**Hand-over note: visit to a builder of laser-welding cells**

The customer builds welding cells for sheet-metal shops and wants a six-axis laser-welding robot arm to fit into them. It comes on its own pedestal, with the welding head and its hoses fitted. He'll take 300 a year.

**What it must do**
- Carry 20 kg at the tool flange, with the centre of mass up to 80 mm ahead of the flange face and 50 mm off its axis.
- Reach at least 1.5 m from the swivel axis to the wrist centre.
- Turn at 150°/s or more on the three main axes, and 300°/s on the wrist axes.
- Repeat within ±0.1 mm.
- With head and hoses on, swivel through at least 200° and bend the wrist ±90°.
- If control is lost at full speed and load, the swivel must be stopped mechanically within 15° past the end of its travel.

**What it must fit**
- Tool flange to ISO 9409-1-40-4-M6, as other tools are used too.
- The customer's welding head: 70 mm barrel, about 3 kg, with a 12 mm armoured fibre that may not bend tighter than 100 mm radius.
- Four M16 floor anchors on a 430 mm square. The arm's seat stands 700 mm above the floor, level with his tables.
- His controller's three-phase 200 V supply.
- His hall crane: 500 kg for the whole robot.

It works in welding fume and fine dust, which must stay out of gears and belts.

**Cost:** 22,000 euros to make, without welding head, laser and controller.

**Our means:** we turn, weld, cut sheet and assemble, and mill work up to 600 mm high. Suppliers offer forging, moulding, extrusion, die, gravity and sand casting, heat treatment, gear cutting, grinding, coating, and catalogue drives, bearings and cable systems.

## Design

**Holding 20 kg at full stretch**

1. **Link lengths.** The shoulder stands 150 mm ahead of the swivel axis, the elbow 760 mm from it, and the wrist 795 mm along and 140 mm above the elbow. Reach is 150 + 760 + √(795² + 140²) = 1,717 mm. At the 1.5 m asked, the elbow is still about 60° from straight, so the arm doesn't work near the stretched pose, where it loses speed.

2. **Shoulder load.** At full stretch the payload's centre is 0.76 + 0.81 + 0.19 = 1.76 m from the shoulder: 20 × 9.81 × 1.76 = 345 N m. I estimate the links at 39, 32, 15 and 5 kg, at 0.38, 0.8, 1.3 and 1.6 m, which adds about 670 N m. The total is about 1,010 N m.

3. **An open chain of links.** A parallelogram would bring the elbow's 15.4 kg of motor and reducer down to the shoulder and save 15.4 × 9.81 × 0.76 = 115 N m. It needs rods and more bearings, and can't give the elbow 280° of travel. The open chain wins on cost and freedom.

4. **Main drives.** A 2 kW motor of 9.55 N m on a 141:1 cycloidal reducer gives 9.55 × 141 × 0.8 = 1,077 N m, and 2,695 N m at peak. Swivel and shoulder share this unit. The elbow needs about 330 N m; 3.18 × 153 × 0.8 = 389 N m. Speeds are 170, 170 and 175°/s. The reducers' own bearings carry the joints.

5. **Iron below, aluminium above.** The shoulder has only about 65 N m to spare, or under 7 kg at one metre. Lower arm, elbow housing, forearm and wrist body are therefore A356, heat-treated to T6. Base and turret sit near the swivel axis, so they are ductile iron, which is stiff and cheap.

**Letting the forearm pass**

6. **A one-sided lower arm.** It bows out to the right. At mid-length its inner face is 205 mm from the middle plane and the forearm's cover 91 mm, which leaves 114 mm. A fork would need a second arm and a second elbow bearing. Round the hatch the outer wall is 29 mm thick. At 17 mm its rim would see an estimated 53 MPa in a usual start, close to the casting's fatigue limit of about 60, and a break would drop the load. At 29 mm it sees 53 × 17 / 29 = 31 MPa, or 39 if the stiffer wall draws a quarter more force. That leaves 60 / 39 = 1.54 where 1.5 is usual, too close for estimates, so the stress in this wall must be worked out exactly. The extra 0.27 kg costs the shoulder under 2 N m. The rim still needs a load test.

**A slim wrist**

7. **Motors back in the forearm.** The bend motor sits 375 mm and the flange motor 250 mm behind the bend axis, each with a toothed belt under a cover. A 98 mm motor on each fork cheek would nearly double the wrist's width.

8. **Wrist torque.** The payload acts √(185² + 50²) = 192 mm from the bend axis: 37.6 N m. The 100:1 bend drive is limited by its strain-wave reducer to 52 N m. Roll gives 1.27 × 80 × 0.72 = 73 N m. The flange needs 20 × 9.81 × 0.05 = 9.8 N m and has 33. One 400 W motor type serves all three axes.

**Moving the leads without breaking them**

9. **Inside.** The swivel's gear fills its axis, so four trunks roll round it in an energy chain. The harness enters and leaves the lower arm on the two joint axes, where travel only twists it. The wrist leads run through the hollow roll drive: 200° over 0.73 m is 274°/m, against a rating of 360.

10. **Outside.** Water, gas and air share a conduit, which hangs from a spring balancer on a boom. A tether takes its pull before any hose does. The fibre slides in three holders, with a sleeve that stops at R 120 round the elbow and a reel that draws it back.

**Stopping a runaway swivel**

11. **A sliding dog.** A fixed stop can't allow ±180°, as its own width takes travel away. A striker under the turret therefore pushes a dog 40 mm either way onto a crash buffer. Contact comes 6 mm past centre at 188 mm radius, or 1.8° past the travel. I estimate 960 J at full speed; a buffer takes 1,050 J in 32 mm, which ends the swing by 192°.

**A true seat 700 mm up**

12. **Column.** Lifting 20 kg at 1.9 m adds 373 N m. Over 659 mm, a 216 mm square tube with a 9.5 mm wall moves the flange about 0.04 mm. A 150 mm tube with that wall would move it 0.13 mm.

13. **Two weldments.** The pedestal is taller than our mill takes. Its top plate is welded to a 200 mm neck, faced to 22 mm, and only then is the neck butt-welded to the column. A round pin and a diamond pin locate the base. Their 0.04 mm of play, 422 mm apart, lets an exchanged arm stand 0.04 × 1,717 / 422 = 0.16 mm off at the wrist, and the holes' tolerances add to this, so its position must be measured again.

**Three hundred a year for 22,000 euros**

14. **Processes.** Sand casting suits the large hollow links. Dies for pieces up to a metre long would not pay at this volume, and milling from solid can't make closed boxes. Most flat pieces are laser- or plasma-cut, most round ones turned, and small blocks milled. Gears, motors, belts and bearings come from catalogues. The two belt covers are the same casting, and the two motor plates the same piece.

**Making**
- Reducer and motor seats that must align are finished in one set-up. Those for the cycloidal reducers' cases and motors have 0.02 to 0.04 mm of play and must be gauged. The forearm is 649 mm long and our mill takes 600 mm upright, so it must lie flat while an angle head cuts its neck face and bolt holes.
- The foundry sets chills at the lower arm's thick hatch wall, and heat-treats the aluminium links before machining.
- Castings are painted after machining, with their seats masked.

**Assembly and service**
1. Weld the pedestal's head, face it, weld it to the column and anchor the whole.
2. Join turret, swivel reducer and base with its chain and stop; lower the swivel motor in from above; set this on the two pins.
3. Add the shoulder drive and the lower arm.
4. Build the elbow housing, and bolt it to the lower arm. Its roll gear case is screwed fast only once the roll tube has centred it.
5. Build wrist and forearm on the bench, then bolt them to the roll tube, drawing the wrist leads through the neck.
6. Thread the harness, plug in the leads, press the slit plug round those of the elbow motor, grease, fit the tool plate, zero each axis by pin or gauge, close the covers, and add the head and hoses.

Belts slide onto open-ended pulleys. The swivel motor lifts out past the turret's cheek.

**Check against the brief**
- 20 kg at the given offset: not shown. By estimate the static torque suffices on the other axes, but the shoulder has only some 6% spare, before cables and hoses are counted. All masses must be summed from the finished model; above 1,077 N m the shoulder needs a larger drive. Heating over a real cycle must be tested too.
- Reach: met, 1,717 mm for 1,500.
- Speed: met, 170°/s or more on the main axes for 150, and 345°/s or more on the wrist for 300.
- ±0.1 mm: to be tested.
- Travel with head and hoses: to be tested. The controller allows 230° of swivel and −112 to +105° of bend, but the hoses must be shown to stay slack at both ends of the swivel and bend, and as far as −62° and 192° of swivel, where a runaway ends.
- Runaway: 12° past the ±180° travel by calculation, if the stop circuit has cut the drive; to be tested. A motor still pushing at its peak would add some 460 J, more than the buffer can take, so one for 1.2 × (960 + 460) = 1,700 J in the same 32 mm is needed, a fifth being added as both are estimates; its greater size and force must be worked out for dog, guide, striker and screws. Missed at the −50° limit that applies with hoses on, which only the controller holds: a second, removable striker must be screwed under the turret, where it pushes the same dog and ends the swing by −62° while the hoses are still slack. The turret's rounded corner there is too small for its foot, and must grow. A used buffer must be renewed.
- ISO flange (four M6 on a 40 mm circle), 70 mm head (70 mm clamp bore), anchors (18 mm holes on a 430 mm square), 700 mm seat (19 + 459 + 200 + 22) and 200 V (all motors): met as drawn. The seat's height and level must be measured after the last weld.
- Fibre radius: guided at R 120 round the elbow; other poses are to be tested.
- 500 kg: met, about 413 kg. The eye on the elbow housing is meant for the arm alone, so the pedestal is lifted separately.
- Dust: to be tested. The elbow motor passes through its cover with a gap of almost 4 mm all round, and the roll belt runs in the same hollow, so a rubber seal closes it. Its opening is 97.4 mm wide for a motor of 98, which squeezes it by (98 − 97.4) / 2 = 0.3 mm on every side. A slit rubber plug shuts the 22 mm hole for the motor's leads. The turret's tub is open at the top, so the plugs in it are sealed to IP67.
- Cost: not costed, so the 22,000 euros aren't shown. Sand castings, shared drives and catalogue parts serve it, but quotes for 300 a year and our own hours must be added up.

**Weak spots**
- The other five axes have no hard stops, and two axes together can reach the turret or pedestal. The controller's zones must prevent it. This stays open: the buyer must be asked whether his controller has safety-rated limits and zones. Without them the arm needs hard stops and narrower travel.
- The elbow harness twists 140° over 0.84 m, or 167°/m of the 180 allowed, provided it is clamped untwisted with the elbow at 60°, the middle of its travel.
- Some curved cast rims must be deburred by hand.

**A swivel stop and a forearm neck still too weak**

The root of the forearm's neck sees an estimated 53 MPa in a usual start, close to the casting's fatigue limit of about 60. It needs a load test. A break would drop the load, so it must first be thickened to the margin of 1.5 or more that is usual for such castings, which takes some of the shoulder's spare torque. The bolt heads stand within 2 mm of the neck's ribs, so a new place must be worked out for the bolts too.

The model that follows has none of this yet, nor the changes to the swivel's stop. Neck and stop both hold up the release.

design.py (build123d, millimetres) builds the pieces and their assembly, and ends with product, the parts list, where each made piece names the folder of its shop programs. Its other words: bodies: what moves as one, the first standing still; joins: how the copies of a body hold; joints: a tree, each at 0 in the pose drawn; stops: copies that meet at the end of a range; couples: gears, screws, belts and cables; followers: pushed along until they touch; cables: drawn only; order: each copy with the way it comes from, and how far; show: about six seconds of the product at work; stands: false if it is held, hung or bolted down; mounted: what a wall, door or bench holds; pushed: stays until it is moved on; yearly: how many are made in a year; spec: the ratings, loads, sizes and flows of such a product; drives: what moves each axis; tools: tool points with their payload; tolerances: datums, sizes and fits that matter, by piece. Part 1 of 6:

FILE: design.py
"""Six-axis laser-welding robot for 20 kg, on its pedestal, with welding head and dress pack."""

import math
from bisect import bisect
from functools import cache
from itertools import accumulate
from typing import NamedTuple

from build123d import *


# Each link has its own frame, on its own axis: x forward, y to the left, z up, with the lower arm upright and the forearm level.
# A point (u, v) on a face is (x, y) on a z face, (x, z) on a y face and (y, z) on an x face; a third number rounds a corner.


class Holes(NamedTuple):
    """Like holes in the face that looks along `way` at `level`. kind: drilled, reamed, dowel (reamed, blind), tapped, blind (tapped) or flat (bottomed)."""
    way: str
    level: float
    spots: list
    d: float
    depth: float
    kind: str = "drilled"


class Seat(NamedTuple):
    """A round machined recess with its floor at `level`. `opening` is what is open before the cut; a fit gets a lead-in."""
    way: str
    level: float
    centre: tuple
    d: float
    height: float
    opening: float = 0
    fit: bool = False


class Flat(NamedTuple):
    """A machined plane at `level`, inside `corners`. A pocket has walls; any other flat runs out into the air."""
    way: str
    level: float
    corners: list
    height: float
    pocket: bool = False


def ring(count, circle, centre=(0, 0), start=0):
    return at_angles([start + k * 360 / count for k in range(count)], circle, centre)


def at_angles(angles, circle, centre=(0, 0)):
    return [(centre[0] + circle / 2 * math.cos(math.radians(a)), centre[1] + circle / 2 * math.sin(math.radians(a))) for a in angles]


def grid(us, vs):
    return [(u, v) for u in us for v in vs]


def moved(spots, centre):
    return [(u + centre[0], v + centre[1], *rest) for u, v, *rest in spots]


def rect(u0, u1, v0, v1, r=0):
    return [(u0, v0, r), (u1, v0, r), (u1, v1, r), (u0, v1, r)]


def square(side, r=0):
    return rect(-side / 2, side / 2, -side / 2, side / 2, r)


def slot(u0, u1, width):
    """Round-ended, between two centres on the u axis."""
    return rect(u0 - width / 2, u1 + width / 2, -width / 2, width / 2, width / 2)


# ---- Shop and standard sizes
INCH = 25.4
THIN_SHEET, SHEET, THIN_PLATE, PLATE, THICK_PLATE = 1.9, 3.04, INCH / 4, INCH / 2, INCH * 3 / 4
STOCK, DRAFT, LEAD_IN = 3, 1.2, 0.5  # machining stock and draft of the castings; chamfer of seats and shaft ends
EDGE_BREAK = 0.3  # cut edges that a hand meets are broken by so much, or the piece is tumbled
PITCH = {3: 0.5, 4: 0.7, 5: 0.8, 6: 1, 8: 1.25, 10: 1.5, 12: 1.75, 16: 2, 20: 2.5}
CLEAR = {3: 3.4, 4: 4.5, 5: 5.5, 6: 6.6, 8: 9, 10: 11, 12: 13.5, 16: 18}
CAP_HEAD = {3: (5.5, 2.5), 4: (7, 3), 5: (8.5, 4), 6: (10, 5), 8: (13, 6), 10: (16, 8), 12: (18, 10), 16: (24, 14)}  # ISO 4762: head, key
SLIP, WIDE_SLIP, PRESS = 0.04, 0.12, 0.02  # play of a pilot in its seat, and of a looser one; interference of a bearing's ring
REGISTER = 0.02  # play of the H7 seats that centre a motor on its cycloidal reducer, or hold a floating bearing
ZERO_PIN, ZERO_GAUGE = 6, 4  # each axis is zeroed by a pin through both links, or by a gauge with a peg in each
CENTRE, SHARP = (0, 0), None

# ---- Axes
PEDESTAL_HEIGHT = 700
SHOULDER = (150, 505)  # ahead of the swivel axis, and above the foot
LOWER_ARM_LENGTH, ROLL_OFFSET, FOREARM_LENGTH, FLANGE_OFFSET = 760, 140, 795, 105
ELBOW_AT, ROLL_AT, WRIST_AT = (0, LOWER_ARM_LENGTH), (0, ROLL_OFFSET), (FOREARM_LENGTH, 0)
POSE = {"swivel": 71, "shoulder": 46, "elbow": -5, "roll": 0, "bend": 55, "flange": 0}
TRAVEL = {"swivel": (-180, 180), "shoulder": (-110, 155), "elbow": (-80, 200), "roll": (-200, 200), "bend": (-140, 140), "flange": (-360, 360)}
DRESSED = {"swivel": (-50, 180), "elbow": (-80, 180), "roll": (-120, 120), "bend": (-112, 105), "flange": (-120, 120)}  # the controller's limits while the head, its hoses and the boom are on


# ---- Bought drive units, each along z
class Servo(NamedTuple):
    """AC servo with brake and absolute encoder: mounting face at z = 0, shaft towards +z."""
    side: float
    length: float
    flange: float
    cap_d: float
    cap_length: float
    pilot: float
    circle: float
    screw: int
    shaft_d: float
    shaft_length: float
    key: float
    seal: tuple = ()


class Cycloid(NamedTuple):
    """Two-stage cycloidal reducer: output face at z = 0, motor face at z = motor."""
    length: float
    flange_d: float
    flange_from: float
    flange_to: float
    spigot: float
    case_circle: float
    case_screw: int
    carrier_d: float
    output_circle: float
    output_screw: int
    motor: float
    servo: Servo


class Wave(NamedTuple):
    """Strain wave reducer with crossed-roller output: output face at z = 0, input shaft towards +z."""
    hub_d: float
    output_spots: list
    output_screw: int
    body_d: float
    flange_d: float
    flange_from: float
    flange_to: float
    flange_circle: float
    flange_screw: int
    spigot: float
    shaft_d: float
    shaft_end: float
    bore: float = 0


class Pulley(NamedTuple):
    """HTD 5M pulley: its diameter over the teeth, and over the flanges."""
    teeth: int
    d: float
    flange: float


# The two large motors' faces shut the grease rooms of their reducers: an oil seal, its lip towards the grease, keeps it from bearing and brake
MAIN_SERVO = Servo(130, 218, 14, 90, 44, 110, 145, 8, 22, 45, 6, (25, 40, 7))
ELBOW_SERVO = Servo(100, 198, 11, 84, 30, 95, 115, 6, 19, 40, 6, (22, 35, 7))
WRIST_SERVO = Servo(80, 98, 8, 58, 20, 70, 90, 5, 14, 24, 5)
MAIN_REDUCER = Cycloid(92, 244, 30, 55, 208, 226, 10, 170, 140, 12, 115, MAIN_SERVO)
ELBOW_REDUCER = Cycloid(76, 190, 24, 46, 160, 175, 8, 132, 108, 10, 104, ELBOW_SERVO)
ROLL_REDUCER = Wave(66, ring(8, 48), 6, 90, 110, 36, 46, 100, 4, 70, 35, 65, 28)
BEND_REDUCER = Wave(46, ring(8, 32), 6, 72, 93, 24, 32, 82, 5, 60, 10, 50)
FLANGE_REDUCER = Wave(66, ring(8, 58, start=22.5), 4, 72, 93, 24, 32, 82, 5, 60, 10, 83)
PILOT_LENGTH, HUB_LENGTH = 3, 4
ROLL_PULLEY, WRIST_PULLEY, PULLEY_WIDTH, BELT_WIDTH, BELT_BACK = Pulley(32, 49.8, 54), Pulley(24, 37.1, 42), 13, 9, 1.7
RATIO = {"swivel": 141, "shoulder": 141, "elbow": 153, "roll": 80, "bend": 100, "flange": 50}
CRANK_ANGLES = (0, 120, 240)
OUTPUT_ANGLES = [crank + 60 + step for crank in CRANK_ANGLES for step in (-18, 0, 18)]
BEARINGS = {"6000": (10, 26, 8), "6300": (10, 35, 11), "6812": (60, 78, 10), "6820": (100, 125, 13)}


def motor_spots(servo, centre=CENTRE):
    return ring(4, servo.circle, centre, 45)


def case_spots(reducer, centre=CENTRE):
    return ring(12, reducer.case_circle, centre)


def output_spots(reducer, centre=CENTRE):
    return at_angles(OUTPUT_ANGLES, reducer.output_circle, centre)


def flange_spots(wave, centre=CENTRE):
    return ring(8, wave.flange_circle, centre, 22.5)


# A split gland grips the arm's harness in each wall that it passes; the hole behind it lets the plugs through
HARNESS_D, HARNESS_ENTRY, GLAND_FLANGE, GLAND_THICKNESS, GLAND_LENGTH, GLAND_GRIP, GLAND_SPOTS = 22, 44, rect(-35, 35, -26, 26, 20), 5, 22, 10, [(-28, 0), (28, 0)]


def gland_holes(way, level, depth, centre=CENTRE):
    return Holes(way, level, moved(GLAND_SPOTS, centre), 4, depth, "tapped")


# ---- Pedestal
FOOT_SIDE, TOP_SIDE, COLUMN_SIDE, COLUMN_WALL, COLUMN_CORNER = 500, 390, 8.5 * INCH, INCH * 3 / 8, 20
TOP_PLATE, TOP_THICKNESS = INCH, 22  # as cut, and as faced after welding
# The whole pedestal is too tall for the mill: the top is welded to a short neck and faced, and the neck then butt-welded to the column and ground flush
NECK_LENGTH = 200
COLUMN_LENGTH = PEDESTAL_HEIGHT - THICK_PLATE - NECK_LENGTH - TOP_THICKNESS
ANCHOR_SPOTS, FOOT_SPOTS = grid((-215, 215), (-215, 215)), grid((-167.5, 167.5), (-167.5, 167.5))
FOOT_DOWEL_SPOTS, FOOT_DOWEL, FOOT_DOWEL_DEPTH = [(128, -167.5), (-128, 167.5)], (12, 40), 16
# The base slips over a round dowel, which locates it, and a diamond pin, which only clocks it: its lands stand across the line between the two
FOOT_PIN_LAND, FOOT_PIN_WAIST, FOOT_PIN_TURN = 2.5, 9, math.degrees(math.atan2(*FOOT_DOWEL_SPOTS[1][::-1]))
FOOT_HOLE_POSITION = 0.05  # the zone of each reamed hole, in the base and in the pedestal's top
COLUMN_VENT = 60
HAND_HOLE = Seat("+Y", COLUMN_SIDE / 2 - COLUMN_WALL, (0, NECK_LENGTH - 90), 110, COLUMN_WALL)  # to the swivel's grease plug and gear screw
GUSSET_OFFSET, GUSSET_HOLE = 80, 34
LOWER_GUSSET, LOWER_GUSSET_EYE = [(0, 0), (136, 0), (136, 32, 8), (38, 208, 8), (0, 208)], (76, 70)
UPPER_GUSSET, UPPER_GUSSET_EYE = [(0, 0), (84, 0), (84, 26, 8), (42, 142, 8), (0, 142)], (48, 38)
FOOT_CUTS = [Holes("+Z", THICK_PLATE, ANCHOR_SPOTS, CLEAR[16], THICK_PLATE)]
TOP_CUTS = [Flat("+Z", TOP_THICKNESS, square(TOP_SIDE + 4), TOP_PLATE - TOP_THICKNESS), Holes("+Z", TOP_THICKNESS, FOOT_SPOTS, 16, TOP_THICKNESS, "tapped"),
            Holes("+Z", TOP_THICKNESS, FOOT_DOWEL_SPOTS, FOOT_DOWEL[0], TOP_THICKNESS, "reamed")]

# ---- Base
BASE_SIDE, BASE_FLANGE, BASE_HEIGHT, DRUM_RADIUS, BASE_WALL, BASE_FLOOR = 375, 24, 165, 177, 12, 16
BOX_END, BOX_HALF, BOX_HEIGHT, BOX_FRAME = -300, 108, 136, (116, 143, 22)  # frame: half width, height, length
BOX_OPENING = rect(-92, 92, 18, 120, 12)
SWIVEL_OUTPUT, SWIVEL_WEB, SWIVEL_BOSS, SWIVEL_RECESS = 60, 24, 100, 86
FIXTURE_SPOTS = grid((-167.5, 167.5), (-128, 128))  # for the mill's hold-down screws
# Four trunks, two by two, lie in a round energy chain, which rolls in a loop between a clamp on the base's floor and one under the turret. Its bend is R 66, where no core bends under 12 of its diameters.
# The base's clamp is reached through the connectors' opening and the turret's screw from above, so that a new chain is drawn in behind the old with the robot in place
TRUNK_D, TRUNK_SPREAD, CHAIN_D, CHAIN_BEND, CHAIN_RADIUS = 12, 18, 34, 66, 140.5  # in the clamps the trunks spread, for the screw
CHAIN_ENDS, CHAIN_ARC = (140, 124), 230  # the clamps' angles on base and turret; the degrees that the lower and the upper run share
CHAIN_CEILING, TRUNK_LAYERS = BASE_FLOOR + 2 * CHAIN_BEND + CHAIN_D, ((CHAIN_D - TRUNK_D) / 2, (CHAIN_D + TRUNK_D) / 2)
BASE_CLAMP_SPOT, TURRET_CLAMP_SPOT = at_angles(CHAIN_ENDS, 2 * CHAIN_RADIUS)
# The upper run lies on an open ring, which slides on a ledge in the well; the loop's bend stands in its gap, and takes it along at half the turret's speed
LEDGE_LEVEL, LEDGE_HEIGHT, LEDGE_BORE, SHELF_BORE = 120, 12, 318, 327
SHELF_OUTSIDE, SHELF_INSIDE, SHELF_THICKNESS, SHELF_GAP, SHELF_TONGUE = SHELF_BORE - 2, MAIN_REDUCER.flange_d + 3, INCH, 60, (26, 10)  # the tongue reaches into the bend: length, thickness
SHELF_CUTS = [Flat("+Z", level, rect(SHELF_INSIDE / 2 - 16, SHELF_OUTSIDE / 2 + 2, *span), SHELF_THICKNESS - level)
              for level, span in ((0, (-SHELF_GAP / 2, SHELF_GAP / 2)), (SHELF_TONGUE[1], (SHELF_GAP / 2 - 2, SHELF_GAP / 2 + SHELF_TONGUE[0])))]
SWIVEL_ZERO, BRACKET_SPOT = (-168.5, 0), (-290, 98)
# The swivel's stop: a striker under the turret pushes a sliding dog onto one of two crash buffers, 2 degrees past each end of the travel.
# The stretched arm with 20 kg and the motor's rotor bring 960 J at full speed; a buffer takes that within 32 mm and 45 kN, and is then renewed
STOP_FACE, STOP_PAD_HALF, STOP_PAD_TOP, STOP_SPOTS = -178, 98, 144, grid((-82, -46, 46, 82), (68,))
STOP_PAD = rect(-STOP_PAD_HALF, STOP_PAD_HALF, STOP_FACE - 7.5, -130, 4)
STRIKER_HALF, STRIKER_DEPTH, STRIKER_DROP, STRIKER_SUNK = 12, 20, 20, 14  # its lug: half width, depth, height; how deep its foot is let into the turret
DOG_HALF, DOG_TRAVEL, DOG_FLOOR, DOG_TOP, DOG_DEPTH, DOG_PLAY = 22, 40, 88, 166, 52, 0.3
BUFFER_D, BUFFER_LENGTH, BUFFER_STUD, BUFFER_LEVEL = 40, 60, (10, 12), (DOG_FLOOR + STOP_PAD_TOP) / 2
DOG_WAY, GUIDE_BACK, GUIDE_END, STOP_GRIP = DOG_HALF + DOG_TRAVEL + BUFFER_LENGTH, 14, 18, 52  # half the length of the way; its back and end walls; what the screws clamp
STOP_GUIDE_HALF, STOP_GUIDE_THICKNESS, BUFFER_AT = DOG_WAY + GUIDE_END, GUIDE_BACK + DOG_DEPTH, (BUFFER_LEVEL, GUIDE_BACK + DOG_DEPTH / 2)
STOP_GUIDE = [(-STOP_PAD_HALF, 52, 6), (STOP_PAD_HALF, 52, 6), (STOP_GUIDE_HALF, 72, 6), (STOP_GUIDE_HALF, 160, 6), (-STOP_GUIDE_HALF, 160, 6), (-STOP_GUIDE_HALF, 72, 6)]
STOP_GUIDE_CUTS = [Flat("+Z", STOP_GUIDE_THICKNESS - STRIKER_DEPTH - 3, rect(-STOP_GUIDE_HALF - 2, STOP_GUIDE_HALF + 2, STOP_PAD_TOP - 12, DOG_TOP), STRIKER_DEPTH + 3),  # the striker's way
                   Flat("+Z", GUIDE_BACK, rect(-DOG_WAY, DOG_WAY, DOG_FLOOR, STOP_PAD_TOP, 10), DOG_DEPTH, True),
                   Holes("+Z", STOP_GUIDE_THICKNESS, STOP_SPOTS, CLEAR[12], STOP_GUIDE_THICKNESS), Holes("-Z", 0, STOP_SPOTS, 20, STOP_GUIDE_THICKNESS - STOP_GRIP, "flat"),
                   *(Holes(way, side * STOP_GUIDE_HALF, [BUFFER_AT], BUFFER_STUD[0], GUIDE_END, "tapped") for way, side in (("+X", 1), ("-X", -1)))]
STOP_DOG = rect(-DOG_HALF, DOG_HALF, DOG_FLOOR, DOG_TOP, 2)
STOP_DOG_CUTS = [Flat("+Z", STRIKER_DEPTH, rect(-DOG_HALF - 2, DOG_HALF + 2, STOP_PAD_TOP - DOG_PLAY, STOP_PAD_TOP - DOG_PLAY + 32), DOG_DEPTH - STRIKER_DEPTH)]  # its foot runs under the guide's roof
STRIKER_LUG = rect(-STRIKER_HALF, STRIKER_HALF, -STOP_FACE, STRIKER_DEPTH - STOP_FACE, 2)
STRIKER_FOOT, STRIKER_POCKET = (rect(-42 - play, 42 + play, -STOP_FACE - 6 - play, STRIKER_DEPTH - STOP_FACE + play, 10 + play) for play in (0, WIDE_SLIP))
STRIKER_SPOTS, STRIKER_GRIP = grid((-30, 30), (185,)), 5.5
STRIKER_CUTS = [Holes("+Z", STRIKER_SUNK, STRIKER_SPOTS, 15, STRIKER_SUNK - STRIKER_GRIP, "flat"), Holes("+Z", STRIKER_GRIP, STRIKER_SPOTS, CLEAR[8], STRIKER_GRIP)]
CONNECTOR_SPOTS, BATTERY_LID_SPOTS = grid((103,), (14, 70, 126)) + grid((-8,), (11, 129)), grid((-103,), (14, 70, 126)) + grid((-32,), (11, 129))
BASE_CUTS = [
    Holes("+Z", BASE_FLANGE, FIXTURE_SPOTS, 8, BASE_FLANGE + STOCK),
    Flat("-Z", 0, rect(BOX_END - 8, BASE_SIDE / 2 + 2, -BASE_SIDE / 2 - 2, BASE_SIDE / 2 + 2), STOCK),
    Seat("-Z", SWIVEL_OUTPUT - SWIVEL_WEB, CENTRE, 162, STOCK + 1),
    Holes("-Z", SWIVEL_OUTPUT - SWIVEL_WEB, output_spots(MAIN_REDUCER), CLEAR[12], SWIVEL_WEB + 2 * STOCK),
    Holes("-Z", SWIVEL_OUTPUT - SWIVEL_WEB, [CENTRE], 20, SWIVEL_WEB + 2 * STOCK, "tapped"),
    Seat("+Z", BASE_HEIGHT, CENTRE, 2 * DRUM_RADIUS + 6, STOCK, LEDGE_BORE - 2 * STOCK),
    Seat("+Z", LEDGE_LEVEL, CENTRE, SHELF_BORE, BASE_HEIGHT - LEDGE_LEVEL, LEDGE_BORE - 2 * STOCK),
    Seat("+Z", LEDGE_LEVEL - 2 * LEDGE_HEIGHT, CENTRE, LEDGE_BORE, 2 * LEDGE_HEIGHT, LEDGE_BORE - 2 * STOCK),
    Seat("+Z", SWIVEL_OUTPUT + PILOT_LENGTH, CENTRE, 2 * SWIVEL_BOSS + 8, STOCK),
    Seat("+Z", SWIVEL_OUTPUT, CENTRE, MAIN_REDUCER.carrier_d + WIDE_SLIP, PILOT_LENGTH, fit=True),
    Holes("+Z", BASE_HEIGHT, [SWIVEL_ZERO], ZERO_PIN, 8, "dowel"),
    Holes("-Z", 0, [BASE_CLAMP_SPOT], 5, BASE_FLOOR, "tapped"),
    Holes("-Z", 0, [BRACKET_SPOT], 5, 7.5, "blind"),
    Holes("-Z", 0, FOOT_DOWEL_SPOTS, FOOT_DOWEL[0], BASE_FLANGE, "reamed"),
    Holes("+Z", BASE_FLANGE, FOOT_SPOTS, 30, 1, "flat"),
    Holes("-Z", 0, FOOT_SPOTS, CLEAR[16], BASE_FLANGE),
    Flat("-X", BOX_END, rect(-BOX_FRAME[0] - 2, BOX_FRAME[0] + 2, -2, BOX_FRAME[1] + 2), 2 * STOCK + 1),
    Holes("-X", BOX_END, CONNECTOR_SPOTS + BATTERY_LID_SPOTS, 5, 12, "blind"),
    Flat("-Y", STOP_FACE, rect(-STOP_PAD_HALF - 2, STOP_PAD_HALF + 2, STOP_GUIDE[0][1] - 4, STOP_PAD_TOP + 4), 2 * STOCK + 1),
    Holes("-Y", STOP_FACE, STOP_SPOTS[1:3], 12, 26, "tapped"),
    Holes("-Y", STOP_FACE, STOP_SPOTS[::3], 12, 22, "blind"),
]
CONNECTOR_PLATE, BATTERY_LID, EARTH_SPOT = rect(-19, 112, 3, 137, 3), rect(-112, -19.6, 3, 137, 3), (34, 70)  # the lid comes off alone, with the cell
SOCKETS = [(62, 70), (6, 70)]  # power and brakes; encoders
SOCKET_CUTOUT, SOCKET_SCREWS, SOCKET_SIZE = (35, 60), grid((-16, 16), (-41.5, 41.5)), (43, 93, 29)  # size 10B bulkhead housing
HOOD_SIZE, HOOD_GLAND = (43, 73, 70), (32, 30)
BOARD_AT, BOARD_SIZE, BOARD_THICKNESS, BOARD_STANDOFF = (-56, 70), (62, 90), 1.6, 8
BOARD_SPOTS, CELL_PEGS = grid((-26, 26), (-40, 40)), [(-2, 23.25), (-14, -23.25)]  # the pegs of an AA cell holder

# ---- Turret
TURRET_PARTING, TURRET_BOTTOM, TURRET_FLOOR, TURRET_RIM, TURRET_WALL = -45, 168, 208, 367, 12
SWIVEL_MOTOR_FACE = SWIVEL_OUTPUT + MAIN_REDUCER.motor
TRAY_PLAN = [(182, TURRET_PARTING), (179, -178, 124), (-179, -178, 124), (-182, TURRET_PARTING), (-176, 204, 90), (177, 204, 150)]
TRAY_TOP = 200
TUB_PLAN = [(152, TURRET_PARTING), (150, -140, 70), (-150, -140, 70), (-152, TURRET_PARTING), (-147, 152, 60), (147, 152, 60)]
LEDGE_PLAN, LEDGE_FROM = [(168, TURRET_PARTING), (163, 162, 55), (92, 162, 6), (86, TURRET_PARTING)], 330
TRAY_LUG = rect(88, 136, 176, 218, 8)
CHEEK_INSIDE, CHEEK_OUTSIDE, CHEEK_RADIUS = -28, -88, 131
CHEEK = [(72, 180), (146, 180), (146, 296, 60), (281, 459, 128), (281, 636, 128), (19, 636, 128), (19, 458, 126), (72, 393, 30)]  # it leaves the swivel motor room to lift off its gear
CHEEK_SCOOP = [(-60, 170), (134, 170), (134, 304, 60), (267, 464, 118), (267, 680), (-60, 680)]
CHEEK_SWOOP = [(CHEEK_INSIDE + STOCK + 1, 700), (CHEEK_INSIDE + STOCK + 1, 545), (-16, 436, 150), (46, 366, 60), (110, 360), (110, 700)]
JUNCTION_PAD, JUNCTION_FACE = [(-97, 270, 6), (88, 270, 6), (88, 368, 6), (-57, 368, 6)], 162
JUNCTION_WINDOW, JUNCTION_SPOTS = rect(-30, 58, 292, 344, 12), [(-76, 286), (74, 286), (74, 352), (-46, 352)]
JUNCTION_COVER = [(-95, 272), (-52, 272), (-52, 279), (-6, 279), (-6, 272), (22, 272), (22, 279), (64, 279), (64, 272), (86, 272), (86, 364, 3), (-56, 364, 3)]
FRONT_WINDOW = rect(-22, 40, 228, 272, 8)
HARNESS_EXIT, FLOOR_WAY, FLOOR_WAY_ANGLE = (20, 262), rect(123, 157, -26, 26, 12), CHAIN_ENDS[1] + 18
CHAIN_RECESS, MOTOR_SPIGOT = 320, (190, 178, 4)  # the chain's upper run lies in the recess; the spigot on the motor flange: outside, inside, height
TURRET_HOLDER, TURRET_HOLDER_FACE, HARNESS_EXIT_FACE = (-54, 330), -150, -148
REEL_AT, REEL_D, REEL_WIDTH = (12, 336), 56, 26  # the spring reel that draws the fibre back
SHOULDER_ZERO = (148, 40)  # the zero pin's radius, and the shoulder's angle at which it enters the lower arm
CHEEK_LUG, (CHEEK_PLUG,) = [(206, 560), (258, 560), (272, 622, 10), (246, 640, 10), (206, 620)], at_angles([90 - SHOULDER_ZERO[1]], 2 * SHOULDER_ZERO[0], SHOULDER)  # a plug shuts the zero pin's hole
TURRET_EARTH = (SHOULDER[0], SHOULDER[1] - 80)
SWIVEL_MOTOR_TURN = 45  # so that a straight driver reaches its four screws past the cheek
SWIVEL_INLET, SHOULDER_INLET = (55, 55), (SHOULDER[0] - 80, SHOULDER[1])  # grease goes in here, and out at the plug in the reducer's output
EYEBOLT_AT, EYEBOLT_SEAT, MOTOR_WAY = (-62, 132), 358, 182
SHOULDER_OUTPUT = CHEEK_INSIDE - MAIN_REDUCER.motor
SHOULDER_SPIGOT = MAIN_REDUCER.length - MAIN_REDUCER.flange_to
SHOULDER_PILOT = Seat("+Y", CHEEK_OUTSIDE + SHOULDER_SPIGOT, SHOULDER, MAIN_SERVO.pilot + REGISTER, CHEEK_INSIDE - CHEEK_OUTSIDE - SHOULDER_SPIGOT, MAIN_SERVO.pilot - 2 * STOCK, True)
STRIKER_SEAT = Flat("-Z", TURRET_BOTTOM + STRIKER_SUNK, STRIKER_POCKET, STRIKER_SUNK, True)
TURRET_CUTS = [
    Flat("-Z", TURRET_BOTTOM, rect(-186, 186, -186, 208), 2 * STOCK),
    Seat("-Z", CHAIN_CEILING, CENTRE, CHAIN_RECESS, CHAIN_CEILING - TURRET_BOTTOM, MOTOR_WAY),
    Seat("-Z", CHAIN_CEILING + MOTOR_SPIGOT[2] + 1, CENTRE, MOTOR_SPIGOT[0] + WIDE_SLIP, MOTOR_SPIGOT[2] + 1, MOTOR_WAY, True),
    Holes("-Z", CHAIN_CEILING, case_spots(MAIN_REDUCER), 10, 22, "blind"),
    Holes("-Z", CHAIN_CEILING, [TURRET_CLAMP_SPOT], CLEAR[5], TURRET_FLOOR - CHAIN_CEILING),
    STRIKER_SEAT,
    Holes("-Z", TURRET_BOTTOM + STRIKER_SUNK, STRIKER_SPOTS, 8, TRAY_TOP - TURRET_BOTTOM - STRIKER_SUNK, "tapped"),
    Holes("-Z", TURRET_BOTTOM, [SWIVEL_ZERO], ZERO_PIN, TRAY_TOP - TURRET_BOTTOM, "reamed"),
    Seat("-Y", CHEEK_OUTSIDE, SHOULDER, 2 * CHEEK_RADIUS + 9, STOCK + 1, MAIN_REDUCER.spigot - 2 * STOCK),
    Seat("-Y", CHEEK_OUTSIDE + SHOULDER_SPIGOT, SHOULDER, MAIN_REDUCER.spigot + SLIP, SHOULDER_SPIGOT, MAIN_SERVO.pilot - 2 * STOCK, True),
    Holes("-Y", CHEEK_OUTSIDE, case_spots(MAIN_REDUCER, SHOULDER), 10, 19, "blind"),
    Seat("+Y", CHEEK_INSIDE, SHOULDER, 196, STOCK + 1, MAIN_SERVO.pilot - 2 * STOCK),
    SHOULDER_PILOT,
    Holes("+Y", CHEEK_INSIDE, motor_spots(MAIN_SERVO, SHOULDER), 8, 14, "blind"),
    Holes("+Y", CHEEK_INSIDE + STOCK, [CHEEK_PLUG], 18, STOCK, "flat"),
    Holes("+Y", CHEEK_INSIDE, [CHEEK_PLUG], 8, 12, "blind"),
    Holes("+Y", CHEEK_INSIDE, [CHEEK_PLUG], ZERO_PIN, 39, "reamed"),
    Holes("+Y", CHEEK_INSIDE, [TURRET_EARTH], 5, 9, "blind"),
    Holes("+Y", CHEEK_INSIDE, [SHOULDER_INLET], 8, CHEEK_INSIDE - CHEEK_OUTSIDE - SHOULDER_SPIGOT, "tapped"),
    Flat("+Y", JUNCTION_FACE, rect(-100, 90, 268, 370), STOCK + 1),
    Holes("+Y", JUNCTION_FACE, JUNCTION_SPOTS, 5, 10, "blind"),
    Holes("-X", TURRET_HOLDER_FACE - 2, [TURRET_HOLDER], 32, 2, "flat"),
    Holes("-X", TURRET_HOLDER_FACE, [TURRET_HOLDER], 6, TURRET_WALL - 1, "tapped"),
    Seat("-X", HARNESS_EXIT_FACE, HARNESS_EXIT, 78, 4, HARNESS_ENTRY),
    gland_holes("-X", HARNESS_EXIT_FACE, TURRET_WALL, HARNESS_EXIT),
    Holes("-X", HARNESS_EXIT_FACE - 4, [REEL_AT], 32, 4, "flat"),
    Holes("-X", HARNESS_EXIT_FACE, [REEL_AT], 6, TURRET_WALL - 1, "tapped"),
    Holes("+Z", EYEBOLT_SEAT, [EYEBOLT_AT], 12, 24, "blind"),
]
# Swivel motor flange, as (radius, z) from the reducer's flange
MOTOR_FLANGE_HEIGHT, MOTOR_FLANGE_RIM = MAIN_REDUCER.motor - MAIN_REDUCER.flange_to, CHAIN_CEILING - SWIVEL_OUTPUT - MAIN_REDUCER.flange_to
MOTOR_FLANGE = [((MAIN_REDUCER.spigot + REGISTER) / 2, 0), (MAIN_REDUCER.flange_d / 2, 0), (MAIN_REDUCER.flange_d / 2, MOTOR_FLANGE_RIM), (MOTOR_SPIGOT[0] / 2, MOTOR_FLANGE_RIM),
                *((d / 2, MOTOR_FLANGE_RIM + MOTOR_SPIGOT[2]) for d in MOTOR_SPIGOT[:2]), (MOTOR_SPIGOT[1] / 2, MOTOR_FLANGE_HEIGHT), ((MAIN_SERVO.pilot + REGISTER) / 2, MOTOR_FLANGE_HEIGHT),
                ((MAIN_SERVO.pilot + REGISTER) / 2, MOTOR_FLANGE_HEIGHT - 18), ((MAIN_REDUCER.spigot + REGISTER) / 2, MOTOR_FLANGE_HEIGHT - 18)]
MOTOR_FLANGE_CUTS = [Holes("+Z", MOTOR_FLANGE_RIM, case_spots(MAIN_REDUCER), CLEAR[10], MOTOR_FLANGE_RIM),
                     Holes("+Z", MOTOR_FLANGE_HEIGHT, [*ring(4, MAIN_SERVO.circle, start=45 - SWIVEL_MOTOR_TURN), SWIVEL_INLET], 8, 18, "tapped")]

# ---- Lower arm: rows of (z, inner face, outer face, half depth, fullness); it bows out to the right, so that the forearm can pass
ARM_ROWS = [(20, 152, 215, 112, 4), (90, 154, 244, 104, 4), (150, 168, 276, 84, 4.5), (230, 198, 303, 63, 6), (300, 205, 310, 58, 7), (480, 205, 308, 56, 7),
            (560, 194, 291, 62, 6), (630, 168, 258, 70, 5), (700, 138, 216, 80, 4), (750, 130, 194, 84, 4)]
ARM_WALL, ARM_INNER_WALL, ARM_POCKET_DEPTH = 13, 20, 10  # the inner wall runs on behind its pockets, so that the arm stays a closed box in torsion
ARM_ROOM_ROWS = [ARM_ROWS[1], *((z, inner + ARM_INNER_WALL - ARM_WALL, *rest) for z, inner, *rest in ARM_ROWS[2:8]), ARM_ROWS[8]]


class Hub(NamedTuple):
    """An end of the lower arm. Levels are along y: the skirt that shrouds the reducer, its output, the screws' seat and the cap."""
    centre: tuple
    reducer: Cycloid
    radius: float
    skirt: float
    output: float
    screw_seat: float
    waist: float
    cap: float
    cap_radius: float
    opening: float


ELBOW_MOTOR_FACE = -14
ELBOW_OUTPUT = ELBOW_MOTOR_FACE - ELBOW_REDUCER.motor
ELBOW_SEAT = ELBOW_OUTPUT + ELBOW_REDUCER.flange_to
SHOULDER_HUB = Hub(CENTRE, MAIN_REDUCER, 132, CHEEK_OUTSIDE - 4, SHOULDER_OUTPUT, SHOULDER_OUTPUT - 22, -180, -254, 104, 86)
ELBOW_HUB = Hub(ELBOW_AT, ELBOW_REDUCER, 105, ELBOW_SEAT - 6, ELBOW_OUTPUT, ELBOW_OUTPUT - 19, -160, -232, 86, 68)
HUBS = (SHOULDER_HUB, ELBOW_HUB)
ARM_WINDOWS = [rect(-16, 16, 376, 426, 10), rect(-16, 16, 196, 246, 10)]
ARM_POCKETS = [rect(6, 44, 478, 532, 12), rect(4, 44, 544, 610, 12), rect(-44, -6, 484, 544, 14), rect(-44, -8, 556, 610, 12)]
ARM_NOTCHES = [Seat("+Y", floor, (side * x, z), 26, 20) for floor, x, z in ((-215, 47, 458), (-191, 55, 178)) for side in (-1, 1)]
ARM_LUGS = [(rect(-268, -222, 282, 322, 6), 68), (rect(-250, -214, 196, 232, 6), -78), (rect(-252, -216, 424, 460, 6), -66)]  # outline, and how far it stands along x
ARM_ZERO_PAD, ARM_ZERO_FACE, ARM_ZERO_SPOTS, ZERO_PLATE = [(-132, 120), (-132, 174), (-196, 186), (-196, 120)], -135, [(-8, 158), (8, 158)], rect(-19, 19, 143, 167, 2)  # the plate covers the zero pin's hole
ARM_HATCH, ARM_HATCH_FACE, ARM_HATCH_WINDOW, ARM_HATCH_SPOTS = rect(-40, 40, 290, 490, 10), -313, rect(-22, 22, 326, 468, 22), grid((-31, 31), (302, 390, 478))
ARM_HATCH_RIM = [(-300, 288), (-284, 312), (-284, 482), (-300, 506)]  # (y, z): round the hatch the outer wall is thicker on its inside, and runs out in slopes
ARM_BOSS_FACE, ARM_CLIP, ARM_EARTH = -229, (-13, 355), (-12, 448)  # bosses under the hatch, for the harness clip and the earth lug
ELBOW_ZERO = (ELBOW_SEAT - 16, ELBOW_SEAT + 10)  # the gauge's holes in the arm and in the housing, along y


def cap_spots(hub, centre=CENTRE):
    return ring(6, hub.cap_radius + hub.opening, centre, 30)


def hub_cuts(hub):
    unit = hub.reducer
    return [
        Seat("+Y", hub.skirt, hub.centre, 2 * hub.radius + 4, 2 * STOCK, unit.flange_d),
        Seat("+Y", hub.output + PILOT_LENGTH, hub.centre, unit.carrier_d + 22, STOCK + 1),
        Seat("+Y", hub.output, hub.centre, unit.carrier_d + WIDE_SLIP, PILOT_LENGTH, fit=True),
        Holes("+Y", hub.output, output_spots(unit, hub.centre), CLEAR[unit.output_screw], hub.output - hub.screw_seat + STOCK),
        Holes("+Y", hub.output, [hub.centre], 20, hub.output - hub.screw_seat + STOCK, "tapped"),
        Seat("-Y", hub.cap, hub.centre, 2 * hub.cap_radius + 8, 2 * STOCK, 2 * hub.opening),
        Seat("-Y", hub.screw_seat, hub.centre, 2 * hub.opening - 8, STOCK + 1),
        Holes("-Y", hub.cap, cap_spots(hub, hub.centre), 5, 10, "blind"),
    ]


ARM_FIXTURE_HOLES = Holes("+Y", -200, grid((-18, 18), (308,)) + grid((-31, 31), (434,)), 8, 116)  # for the mill's hold-down screws, through both walls, drilled from the hatch's side, as the lower two meet the thick wall's slope inside; the hatch covers them
ARM_JIG_CUTS = [Holes("-Y", ARM_BOSS_FACE, [ARM_CLIP, ARM_EARTH], 5, 10, "blind"), Holes("+Y", -ARM_ROWS[4][1], [(-28, 368), (-28, 388), (34, 402), (34, 422)], 6, 10, "blind"),
                Holes("+Y", 3 - ARM_ROWS[5][1], [(0, 496), (0, 516)], 5, 10, "blind"),
                Holes("-X", -ELBOW_HUB.radius, [(ELBOW_ZERO[0], LOWER_ARM_LENGTH)], ZERO_GAUGE, 8, "reamed")]
ARM_CUTS = [ARM_FIXTURE_HOLES, *ARM_JIG_CUTS, *ARM_NOTCHES, *hub_cuts(SHOULDER_HUB), *hub_cuts(ELBOW_HUB),
            Flat("-Y", ARM_HATCH_FACE, rect(-44, 44, 286, 494), STOCK + 1), Holes("-Y", ARM_HATCH_FACE, ARM_HATCH_SPOTS, 5, 10, "blind"),
            Flat("+Y", ARM_ZERO_FACE, rect(-28, 28, 139, 180), STOCK + 1), Holes("+Y", ARM_ZERO_FACE, ARM_ZERO_SPOTS, 5, 10, "blind"), Holes("+Y", ARM_ZERO_FACE, [(0, SHOULDER_ZERO[0])], ZERO_PIN, 8, "dowel")]
CAP_CUTS = [gland_holes("+Z", SHEET, SHEET)]

# ---- Elbow housing
BOSS_RADIUS, BOSS_RIM, BOSS_ROOM, BOSS_CEILING = 102, 108, 86, 63
BARREL_RADIUS, BARREL_ROOM, BARREL_REAR, BARREL_NOSE = 77, 68, -105, 186
ELBOW_WEB, ELBOW_WEB_SIDES = [(0, 0), (72, -66, 30), (172, 70, 20), (172, ROLL_OFFSET), (0, ROLL_OFFSET)], (-62, 52)
WEB_POCKET, WEB_POCKET_DEPTH = [(118, 24, 4), (146, 62, 4), (102, 62, 4)], 4
GEAR_BOX, GEAR_BOX_SIDE, GEAR_BOX_WALL = [(BARREL_REAR - 5.5, 77), (2, 77, 14), (2, 203, 14), (BARREL_REAR - 5.5, 203)], 108, 9
TOP_PAD, TOP_PAD_FACE, TOP_PAD_HALF = rect(4, 170, 196, 224, 6), 220, 36
CABLE_BOX, CABLE_BOX_FACE, CABLE_BOX_SPOTS = rect(92, 180, 102, 180, 16), -143, grid((104, 168), (114, 168))
CABLE_BOX_WAY, CABLE_BOX_MIDDLE, CONDUIT_D = 50, tuple(sum(place[k] for place in CABLE_BOX_SPOTS) / 4 for k in (0, 1)), 30
CABLE_BOX_WALL, CABLE_BOX_FRONT = 13, 15  # it is cored out behind the wall that takes the lid's screws
LID_CUTS = [gland_holes("+Z", SHEET, SHEET, CABLE_BOX_MIDDLE)]
NOSE_LUGS = [(rect(150, 180, 146, 160, 3), 86), (rect(150, 180, 120, 134, 3), 86), (rect(118, 128, 112, 168, 3), 83), (rect(134, 142, 112, 168, 3), 83)]
ROLL_ZERO = 172  # the gauge's hole, between the nose lugs
BARREL_PADS, BARREL_HOLE, BARREL_LUG = [(moved(square(12, 2), (x, ROLL_OFFSET)), 81) for x in (12, 30)], (34, 122), rect(-92, -72, 208, 221, 2)
BOSS_RIB = ([(12, 122), (28, 90), (54, 82), (18, 127)], 88)
NOSE_PLUG, NOSE_PLUG_FACE, GEAR_BOX_HOLES = (160, 176), 73, [(-34, 138), (-92, 192)]  # for a user's fittings
NOSE_BOSS = [(0, 50), (12, 50), (11, NOSE_PLUG_FACE + 2), (0, NOSE_PLUG_FACE + 2)]
USER_PORTS = [((-76, 162), 20, 40), ((-34, 164), 12, 22)]  # place, thread, cap; capped, as the head's lines run outside
MOTOR_COVER_SPOTS = ring(6, 186, start=30)
ROLL_SEAT, GEAR_CASE_D, GEAR_CASE_LENGTH = -10, 133, 28
CASE_BORE, FLANGE_BORE, FLANGE_BORE_END = GEAR_CASE_D + 2, ROLL_REDUCER.flange_d + 3, 8  # both are milled to their full depth; the gear case floats in them until the roll tube has centred it
ROLL_OUTPUT, ROLL_MOTOR_FACE = ROLL_SEAT + ROLL_REDUCER.flange_to, ROLL_SEAT - GEAR_CASE_LENGTH
GEAR_CASE_SPOTS = at_angles((*range(75, 240, 15), 285), 123)  # their grip holds the roll's rear bearing; the gaps are for the motor and the lead clip
REAR_COVER = [(-BARREL_RADIUS, -BARREL_RADIUS, BARREL_RADIUS), (-BARREL_RADIUS, BARREL_RADIUS, BARREL_RADIUS), (24, BARREL_RADIUS, 70), (48, 61, 20), (GEAR_BOX_SIDE, 61, 12), (GEAR_BOX_SIDE, -61, 12), (48, -61, 20), (24, -BARREL_RADIUS, 70)]
REAR_COVER_EAR, REAR_COVER_DEPTH, REAR_COVER_SPOTS = (GEAR_BOX_SIDE - 4, 34), 38, [*at_angles((90, 150, 210, 270), 144), (86, 56), (86, -56)]
NOSE_BEARING, NOSE_FLOAT, NOSE_SPOTS = 167, 0.3, ring(6, 144, start=30)  # the outer ring floats, as the reducer's rollers locate the tube
CLAMP_PLACES, CLAMP_SPOTS, BOOM_SOCKET_X = (24, 88), [(0, -16), (0, 20)], 146
PAD_SPOTS = [spot for x in (*CLAMP_PLACES, BOOM_SOCKET_X) for spot in moved(CLAMP_SPOTS, (x, 0))]
ELBOW_SPIGOT, ELBOW_ROOM = ELBOW_REDUCER.length - ELBOW_REDUCER.flange_to, (148, 14)
ELBOW_INLET, ELBOW_INLET_FACE, ELBOW_EARTH = (0, -35), 3 - BOSS_RADIUS, (0, -70)  # for grease, and for the earth lug beside the motor
# The whole arm hangs level from the elbow's eye, with swivel 0, shoulder -3, elbow -80 and bend 80; the turret's eye lifts only the turret
LIFT_FACE, LIFT_AT, LIFT_PAD_END = -116, (-26, 0), -50
LIFT_PAD = rect(LIFT_FACE - STOCK - 1, -90, -22, 22, 3)
ELBOW_CUTS = [
    Seat("-Y", ELBOW_SEAT, CENTRE, 2 * BOSS_RADIUS + 8, STOCK + 1, ELBOW_REDUCER.spigot - 2 * STOCK),
    Seat("-Y", ELBOW_SEAT + ELBOW_SPIGOT, CENTRE, ELBOW_REDUCER.spigot + SLIP, ELBOW_SPIGOT, ELBOW_ROOM[0], True),
    Seat("-Y", ELBOW_MOTOR_FACE + STOCK + 1, CENTRE, ELBOW_SERVO.pilot + REGISTER, ELBOW_ROOM[1] + STOCK + 1, ELBOW_SERVO.pilot - 2 * STOCK, True),
    Holes("-Y", ELBOW_SEAT, case_spots(ELBOW_REDUCER), 8, 16, "blind"),
    Holes("-Y", ELBOW_MOTOR_FACE - ELBOW_ROOM[1], motor_spots(ELBOW_SERVO), 6, ELBOW_ROOM[1] + STOCK, "tapped"),
    Flat("-Y", CABLE_BOX_FACE, rect(88, 184, 98, 184), STOCK + 1),
    Seat("-Y", CABLE_BOX_FACE + 2, CABLE_BOX_MIDDLE, 2 * GLAND_SPOTS[1][0] + 8, 2, CABLE_BOX_WAY),  # room for the tips of the gland's screws
    Holes("-Y", CABLE_BOX_FACE, CABLE_BOX_SPOTS, 5, 10, "blind"),
    Flat("+Y", BOSS_RIM, rect(-112, 106, -106, 208), STOCK + 1),
    Flat("+Y", ELBOW_MOTOR_FACE, square(ELBOW_SERVO.side + 8, 12), STOCK + 1, True),
    Holes("+Y", BOSS_RIM, MOTOR_COVER_SPOTS, 5, 12, "blind"),
    Holes("+Y", ELBOW_MOTOR_FACE + STOCK, [ELBOW_EARTH], 5, 8, "blind"),
    Holes("+Y", BARREL_RADIUS, [(ROLL_ZERO, ROLL_OFFSET)], ZERO_GAUGE, 6, "dowel"),
    Holes("+Y", BARREL_RADIUS, [BARREL_HOLE], 5, 7, "blind"),
    Holes("+Y", NOSE_PLUG_FACE + 2, [NOSE_PLUG], 16, 2, "flat"),
    Holes("+Y", NOSE_PLUG_FACE, [NOSE_PLUG], 8, 10, "blind"),
    Holes("+Y", GEAR_BOX_SIDE, GEAR_BOX_HOLES, 4, 4.5, "blind"),
    *(Holes("+Y", GEAR_BOX_SIDE, [place], thread, GEAR_BOX_WALL + 2, "tapped") for place, thread, cap in USER_PORTS),
    Flat("-X", BARREL_REAR, rect(-82, 114, 58, 222), 2 * STOCK + 2),
    Seat("-X", ROLL_SEAT, ROLL_AT, CASE_BORE, ROLL_SEAT - BARREL_REAR, CASE_BORE - 2 * STOCK),
    Seat("-X", FLANGE_BORE_END, ROLL_AT, FLANGE_BORE, FLANGE_BORE_END - ROLL_SEAT, FLANGE_BORE - 2 * STOCK),
    Holes("-X", ROLL_SEAT, moved(GEAR_CASE_SPOTS, ROLL_AT), 5, 14, "blind"),
    Holes("-X", BARREL_REAR, moved(REAR_COVER_SPOTS, ROLL_AT), 4, 10, "blind"),
    Flat("-X", LIFT_FACE, rect(LIFT_PAD_END - 2, 2, -24, 24), STOCK + 2),
    Holes("-X", LIFT_FACE, [LIFT_AT], 16, 30, "blind"),
    Holes("-X", -BOSS_RADIUS, [(ELBOW_ZERO[1], 0)], ZERO_GAUGE, 6, "dowel"),
    Holes("-Z", -BOSS_RADIUS, [ELBOW_INLET], 16, 3, "flat"),
    Holes("-Z", ELBOW_INLET_FACE, [ELBOW_INLET], 8, 26, "tapped"),
    Seat("+X", BARREL_NOSE, ROLL_AT, 2 * BARREL_RADIUS + 6, 2 * STOCK, BEARINGS["6820"][1] - 2 * STOCK),
    Seat("+X", NOSE_BEARING - NOSE_FLOAT, ROLL_AT, BEARINGS["6820"][1], BARREL_NOSE - NOSE_BEARING + NOSE_FLOAT, BEARINGS["6820"][1] - 2 * STOCK, True),
    Holes("+X", BARREL_NOSE, moved(NOSE_SPOTS, ROLL_AT), 4, 10, "blind"),
    Flat("+Z", TOP_PAD_FACE, rect(0, 174, -TOP_PAD_HALF - 3, TOP_PAD_HALF + 3), 5),
    Holes("+Z", TOP_PAD_FACE, PAD_SPOTS[:2], 6, 15, "blind"),
    Holes("+Z", TOP_PAD_FACE, PAD_SPOTS[2:], 6, 17, "tapped"),
]
# Elbow motor cover, as (radius, z) from its joint face
MOTOR_COVER = [(0, -STOCK), (BOSS_RADIUS - 2, -STOCK), (BOSS_RADIUS - 2.4, 8, 2), (86, 8, 3), (82, 38, 16), (0, 41)]
MOTOR_COVER_ROOM = [(0, -STOCK - 1), (81, -STOCK - 1), (77, 33, 11), (0, 36)]
MOTOR_COVER_WINDOW = square(ELBOW_SERVO.side + 5, 18)
# A rubber sheet on the cover seals the gap round the motor, and a slit rubber plug the hole for its two leads
MOTOR_SEAL_SEAT, MOTOR_SEAL_THICKNESS, MOTOR_SEAL_LAP, MOTOR_SEAL_GRIP = 38, 3, 4, 0.3
LEAD_HOLE, LEAD_HOLE_D, LEAD_SEAL_DEPTH, LEAD_SEAL_LIP = (-68, 0), 22, 7, 2
LEAD_SEAL_HOLES = [(5.9, 8, 0.5), (-5.9, 5, 1.3)]  # place across the plug, the lead's diameter, and the flare at the inner end
MOTOR_COVER_CUTS = [Flat("-Z", 0, square(2 * BOSS_RADIUS + 2), STOCK), Flat("+Z", MOTOR_SEAL_SEAT, square(150), 4), Holes("+Z", 41, [LEAD_HOLE], LEAD_HOLE_D, 16, "flat"), Holes("+Z", 10, MOTOR_COVER_SPOTS, 11, 3, "flat"), Holes("+Z", 7, MOTOR_COVER_SPOTS, CLEAR[5], 7 + STOCK)]
COVER_WALL, COVER_BOSS, COVER_NOTCH = 4, 5, 9
REAR_COVER_CUTS = [Flat("-Z", 0, rect(-88, 118, -82, 82), STOCK), Holes("+Z", REAR_COVER_DEPTH, REAR_COVER_SPOTS, 10, 15, "flat"), Holes("+Z", REAR_COVER_DEPTH - 15, REAR_COVER_SPOTS, CLEAR[4], REAR_COVER_DEPTH - 15 + STOCK)]

# ---- Roll drive, along z from the motor's face
# A toothed belt 5M-270 runs dry in the gear case. The motor's pilot slides in a slot to tension it, as far as its holes let it on M4 screws
ROLL_MOTOR_AT, ROLL_MOTOR_SLIDE, ROLL_MOTOR_SCREW, ROLL_MOTOR_WASHER = (55, 0), 0.75, 4, 0.8
BELT_FLOOR, BELT_ROOM, ROLL_PULLEY_FROM, ROLL_KEY = 7, ROLL_PULLEY.flange + 2, ROLL_OUTPUT - ROLL_REDUCER.shaft_end - ROLL_MOTOR_FACE, 4
ROLL_KEY_TOP, ROLL_PULLEY_SCREW = ROLL_REDUCER.shaft_d / 2 + 0.4 * ROLL_KEY, 3  # the set screw on the key is short enough to lie under the belt's teeth
GUIDE_TUBE, GUIDE_LAND = (26.5, 24, 84), 28  # outside, bore, length; its pressed end. A 13 mm plug passes beside the other lead
GEAR_CASE_SIDE = [(-GEAR_CASE_D / 2, -GEAR_CASE_D / 2, GEAR_CASE_D / 2), (24, -GEAR_CASE_D / 2, 63), (53, -41, 10), (95, -41, 8)]
GEAR_CASE = GEAR_CASE_SIDE + [(u, -v, r) for u, v, r in reversed(GEAR_CASE_SIDE)]
ROLL_REDUCER_SPOTS = at_angles(range(45, 360, 45), ROLL_REDUCER.flange_circle)
# The two wrist leads twist between a clip on the gear case and one on the forearm
LEAD_D, LEAD_PLUG, LEAD_DROP, CASE_CLIP, CASE_CLIP_TURN, FOREARM_CLIP = 8, 13, 18, (-12, -33), -20, (424, 33)

MOTOR_ENDS = (ROLL_MOTOR_AT[0] - ROLL_MOTOR_SLIDE, ROLL_MOTOR_AT[0] + ROLL_MOTOR_SLIDE)
GEAR_CASE_CUTS = [
    Flat("+Z", BELT_FLOOR, slot(0, MOTOR_ENDS[1], BELT_ROOM), GEAR_CASE_LENGTH - BELT_FLOOR, True),
    Flat("-Z", PILOT_LENGTH + 0.5, slot(*MOTOR_ENDS, WRIST_SERVO.pilot + WIDE_SLIP), PILOT_LENGTH + 0.5, True),
    Flat("-Z", BELT_FLOOR + 0.5, slot(*MOTOR_ENDS, BELT_ROOM), BELT_FLOOR - PILOT_LENGTH, True),
    Seat("+Z", 0, CENTRE, GUIDE_TUBE[0], BELT_FLOOR, fit=True),
    Seat("+Z", GEAR_CASE_LENGTH - HUB_LENGTH - 1, CENTRE, ROLL_REDUCER.spigot + SLIP, HUB_LENGTH + 1, BELT_ROOM, True),
    Holes("+Z", GEAR_CASE_LENGTH, GEAR_CASE_SPOTS, CLEAR[5], GEAR_CASE_LENGTH),
    Holes("+Z", GEAR_CASE_LENGTH, ROLL_REDUCER_SPOTS, 4, 9, "blind"),
    Holes("-Z", 0, motor_spots(WRIST_SERVO, ROLL_MOTOR_AT), ROLL_MOTOR_SCREW, 13, "blind"),
    Holes("-Z", 0, [CASE_CLIP], 5, 10, "blind"),
]
# A sleeve on the reducer's body stands still round the roll tube, and keeps the leads in the housing off it, as (radius, x)
GUARD_SOCKET, GUARD_BORE, GUARD_WALL, GUARD_STEP, GUARD_ENDS = ROLL_REDUCER.body_d / 2 + SLIP, 40.5, 2, ROLL_OUTPUT - HUB_LENGTH, (14, 148)
TUBE_GUARD = [(GUARD_SOCKET, GUARD_ENDS[0]), (GUARD_SOCKET + GUARD_WALL, GUARD_ENDS[0]), (GUARD_SOCKET + GUARD_WALL, GUARD_STEP + 8), (GUARD_BORE + GUARD_WALL, GUARD_STEP + 13),
              (GUARD_BORE + GUARD_WALL, GUARD_ENDS[1]), (GUARD_BORE, GUARD_ENDS[1]), (GUARD_BORE, GUARD_STEP), (GUARD_SOCKET, GUARD_STEP)]
# Roll tube and seal cap, as (radius, x)
NECK_FACE, NECK_SPOTS, NECK_PILOT, ROLL_TUBE_WEB = 206, at_angles([q + a for q in range(0, 360, 90) for a in (30, 60)], 102), 62, 10
ROLL_TUBE = [(ROLL_REDUCER.bore / 2, ROLL_OUTPUT), ((ROLL_REDUCER.hub_d + SLIP) / 2, ROLL_OUTPUT), ((ROLL_REDUCER.hub_d + SLIP) / 2, ROLL_OUTPUT - PILOT_LENGTH), (39, ROLL_OUTPUT - PILOT_LENGTH), (39, 148), (50 + PRESS / 2, 160),
             (50 + PRESS / 2, NOSE_BEARING + BEARINGS["6820"][2]), (53, NOSE_BEARING + BEARINGS["6820"][2]), (53, 182), (60, 182), (60, NECK_FACE), ((NECK_PILOT + SLIP) / 2, NECK_FACE),
             ((NECK_PILOT + SLIP) / 2, ROLL_OUTPUT + ROLL_TUBE_WEB), (ROLL_REDUCER.bore / 2, ROLL_OUTPUT + ROLL_TUBE_WEB, SHARP)]
ROLL_TUBE_CUTS = [Holes("+Z", NECK_FACE, NECK_SPOTS, 8, 16, "blind"), Holes("-Z", ROLL_OUTPUT, ROLL_REDUCER.output_spots, CLEAR[6], ROLL_TUBE_WEB)]
ROLL_SEAL, SEAL_CAP_FACE = (120, 135, 8), 202
SEAL_CAP = [*((r, NOSE_BEARING + BEARINGS["6820"][2] + NOSE_FLOAT) for r in (60.5, 62.45)), (62.45, BARREL_NOSE), (BARREL_RADIUS + 1, BARREL_NOSE), (BARREL_RADIUS + 1, SEAL_CAP_FACE),
            (ROLL_SEAL[1] / 2, SEAL_CAP_FACE), (ROLL_SEAL[1] / 2, SEAL_CAP_FACE - ROLL_SEAL[2]), (60.5, SEAL_CAP_FACE - ROLL_SEAL[2])]
SEAL_CAP_CUTS = [Holes("+Z", SEAL_CAP_FACE, NOSE_SPOTS, CLEAR[4], SEAL_CAP_FACE - BARREL_NOSE)]

# ---- Forearm
NECK_FLANGE_D, NECK_FLANGE, NECK_BORE, NECK_FILLET = 126, 12, 46, 5
NECK_RELIEF, NECK_RELIEF_SPOTS = (80, 4), ring(4, 158, start=45)  # diameter and width of the seats for the bolts' heads, which stop short of the ribs' roots
FORE_FROM, FORE_HALF, FORE_SIDE, FORE_WALL, FORK_FROM, FORK_GAP = 345, 57, 59, 9, 636, 48
FORE_PROFILE = rect(FORE_FROM, FOREARM_LENGTH + FORE_HALF, -FORE_HALF, FORE_HALF, FORE_HALF)
NECK_ROWS = [(210, 18, 43, 43, 17), (248, 18, 43, 43, 17), (286, 18, 43, 43, 17), (324, 22, 45, 44, 19), (362, 34, 50, 50, 27), (400, 42, 55, 57, 38)]  # x; half width and height of the upright rib; of the level rib
BEND_MOTOR_AT, FLANGE_MOTOR_AT = (FOREARM_LENGTH - 375, 0), (FOREARM_LENGTH - 250, 0)  # belts 5M-870 and 5M-620
MOTOR_WINDOW, PLATE_SPOTS = rect(-44, 44, -42, 42, 10), grid((-51, 51), (-14, 14))
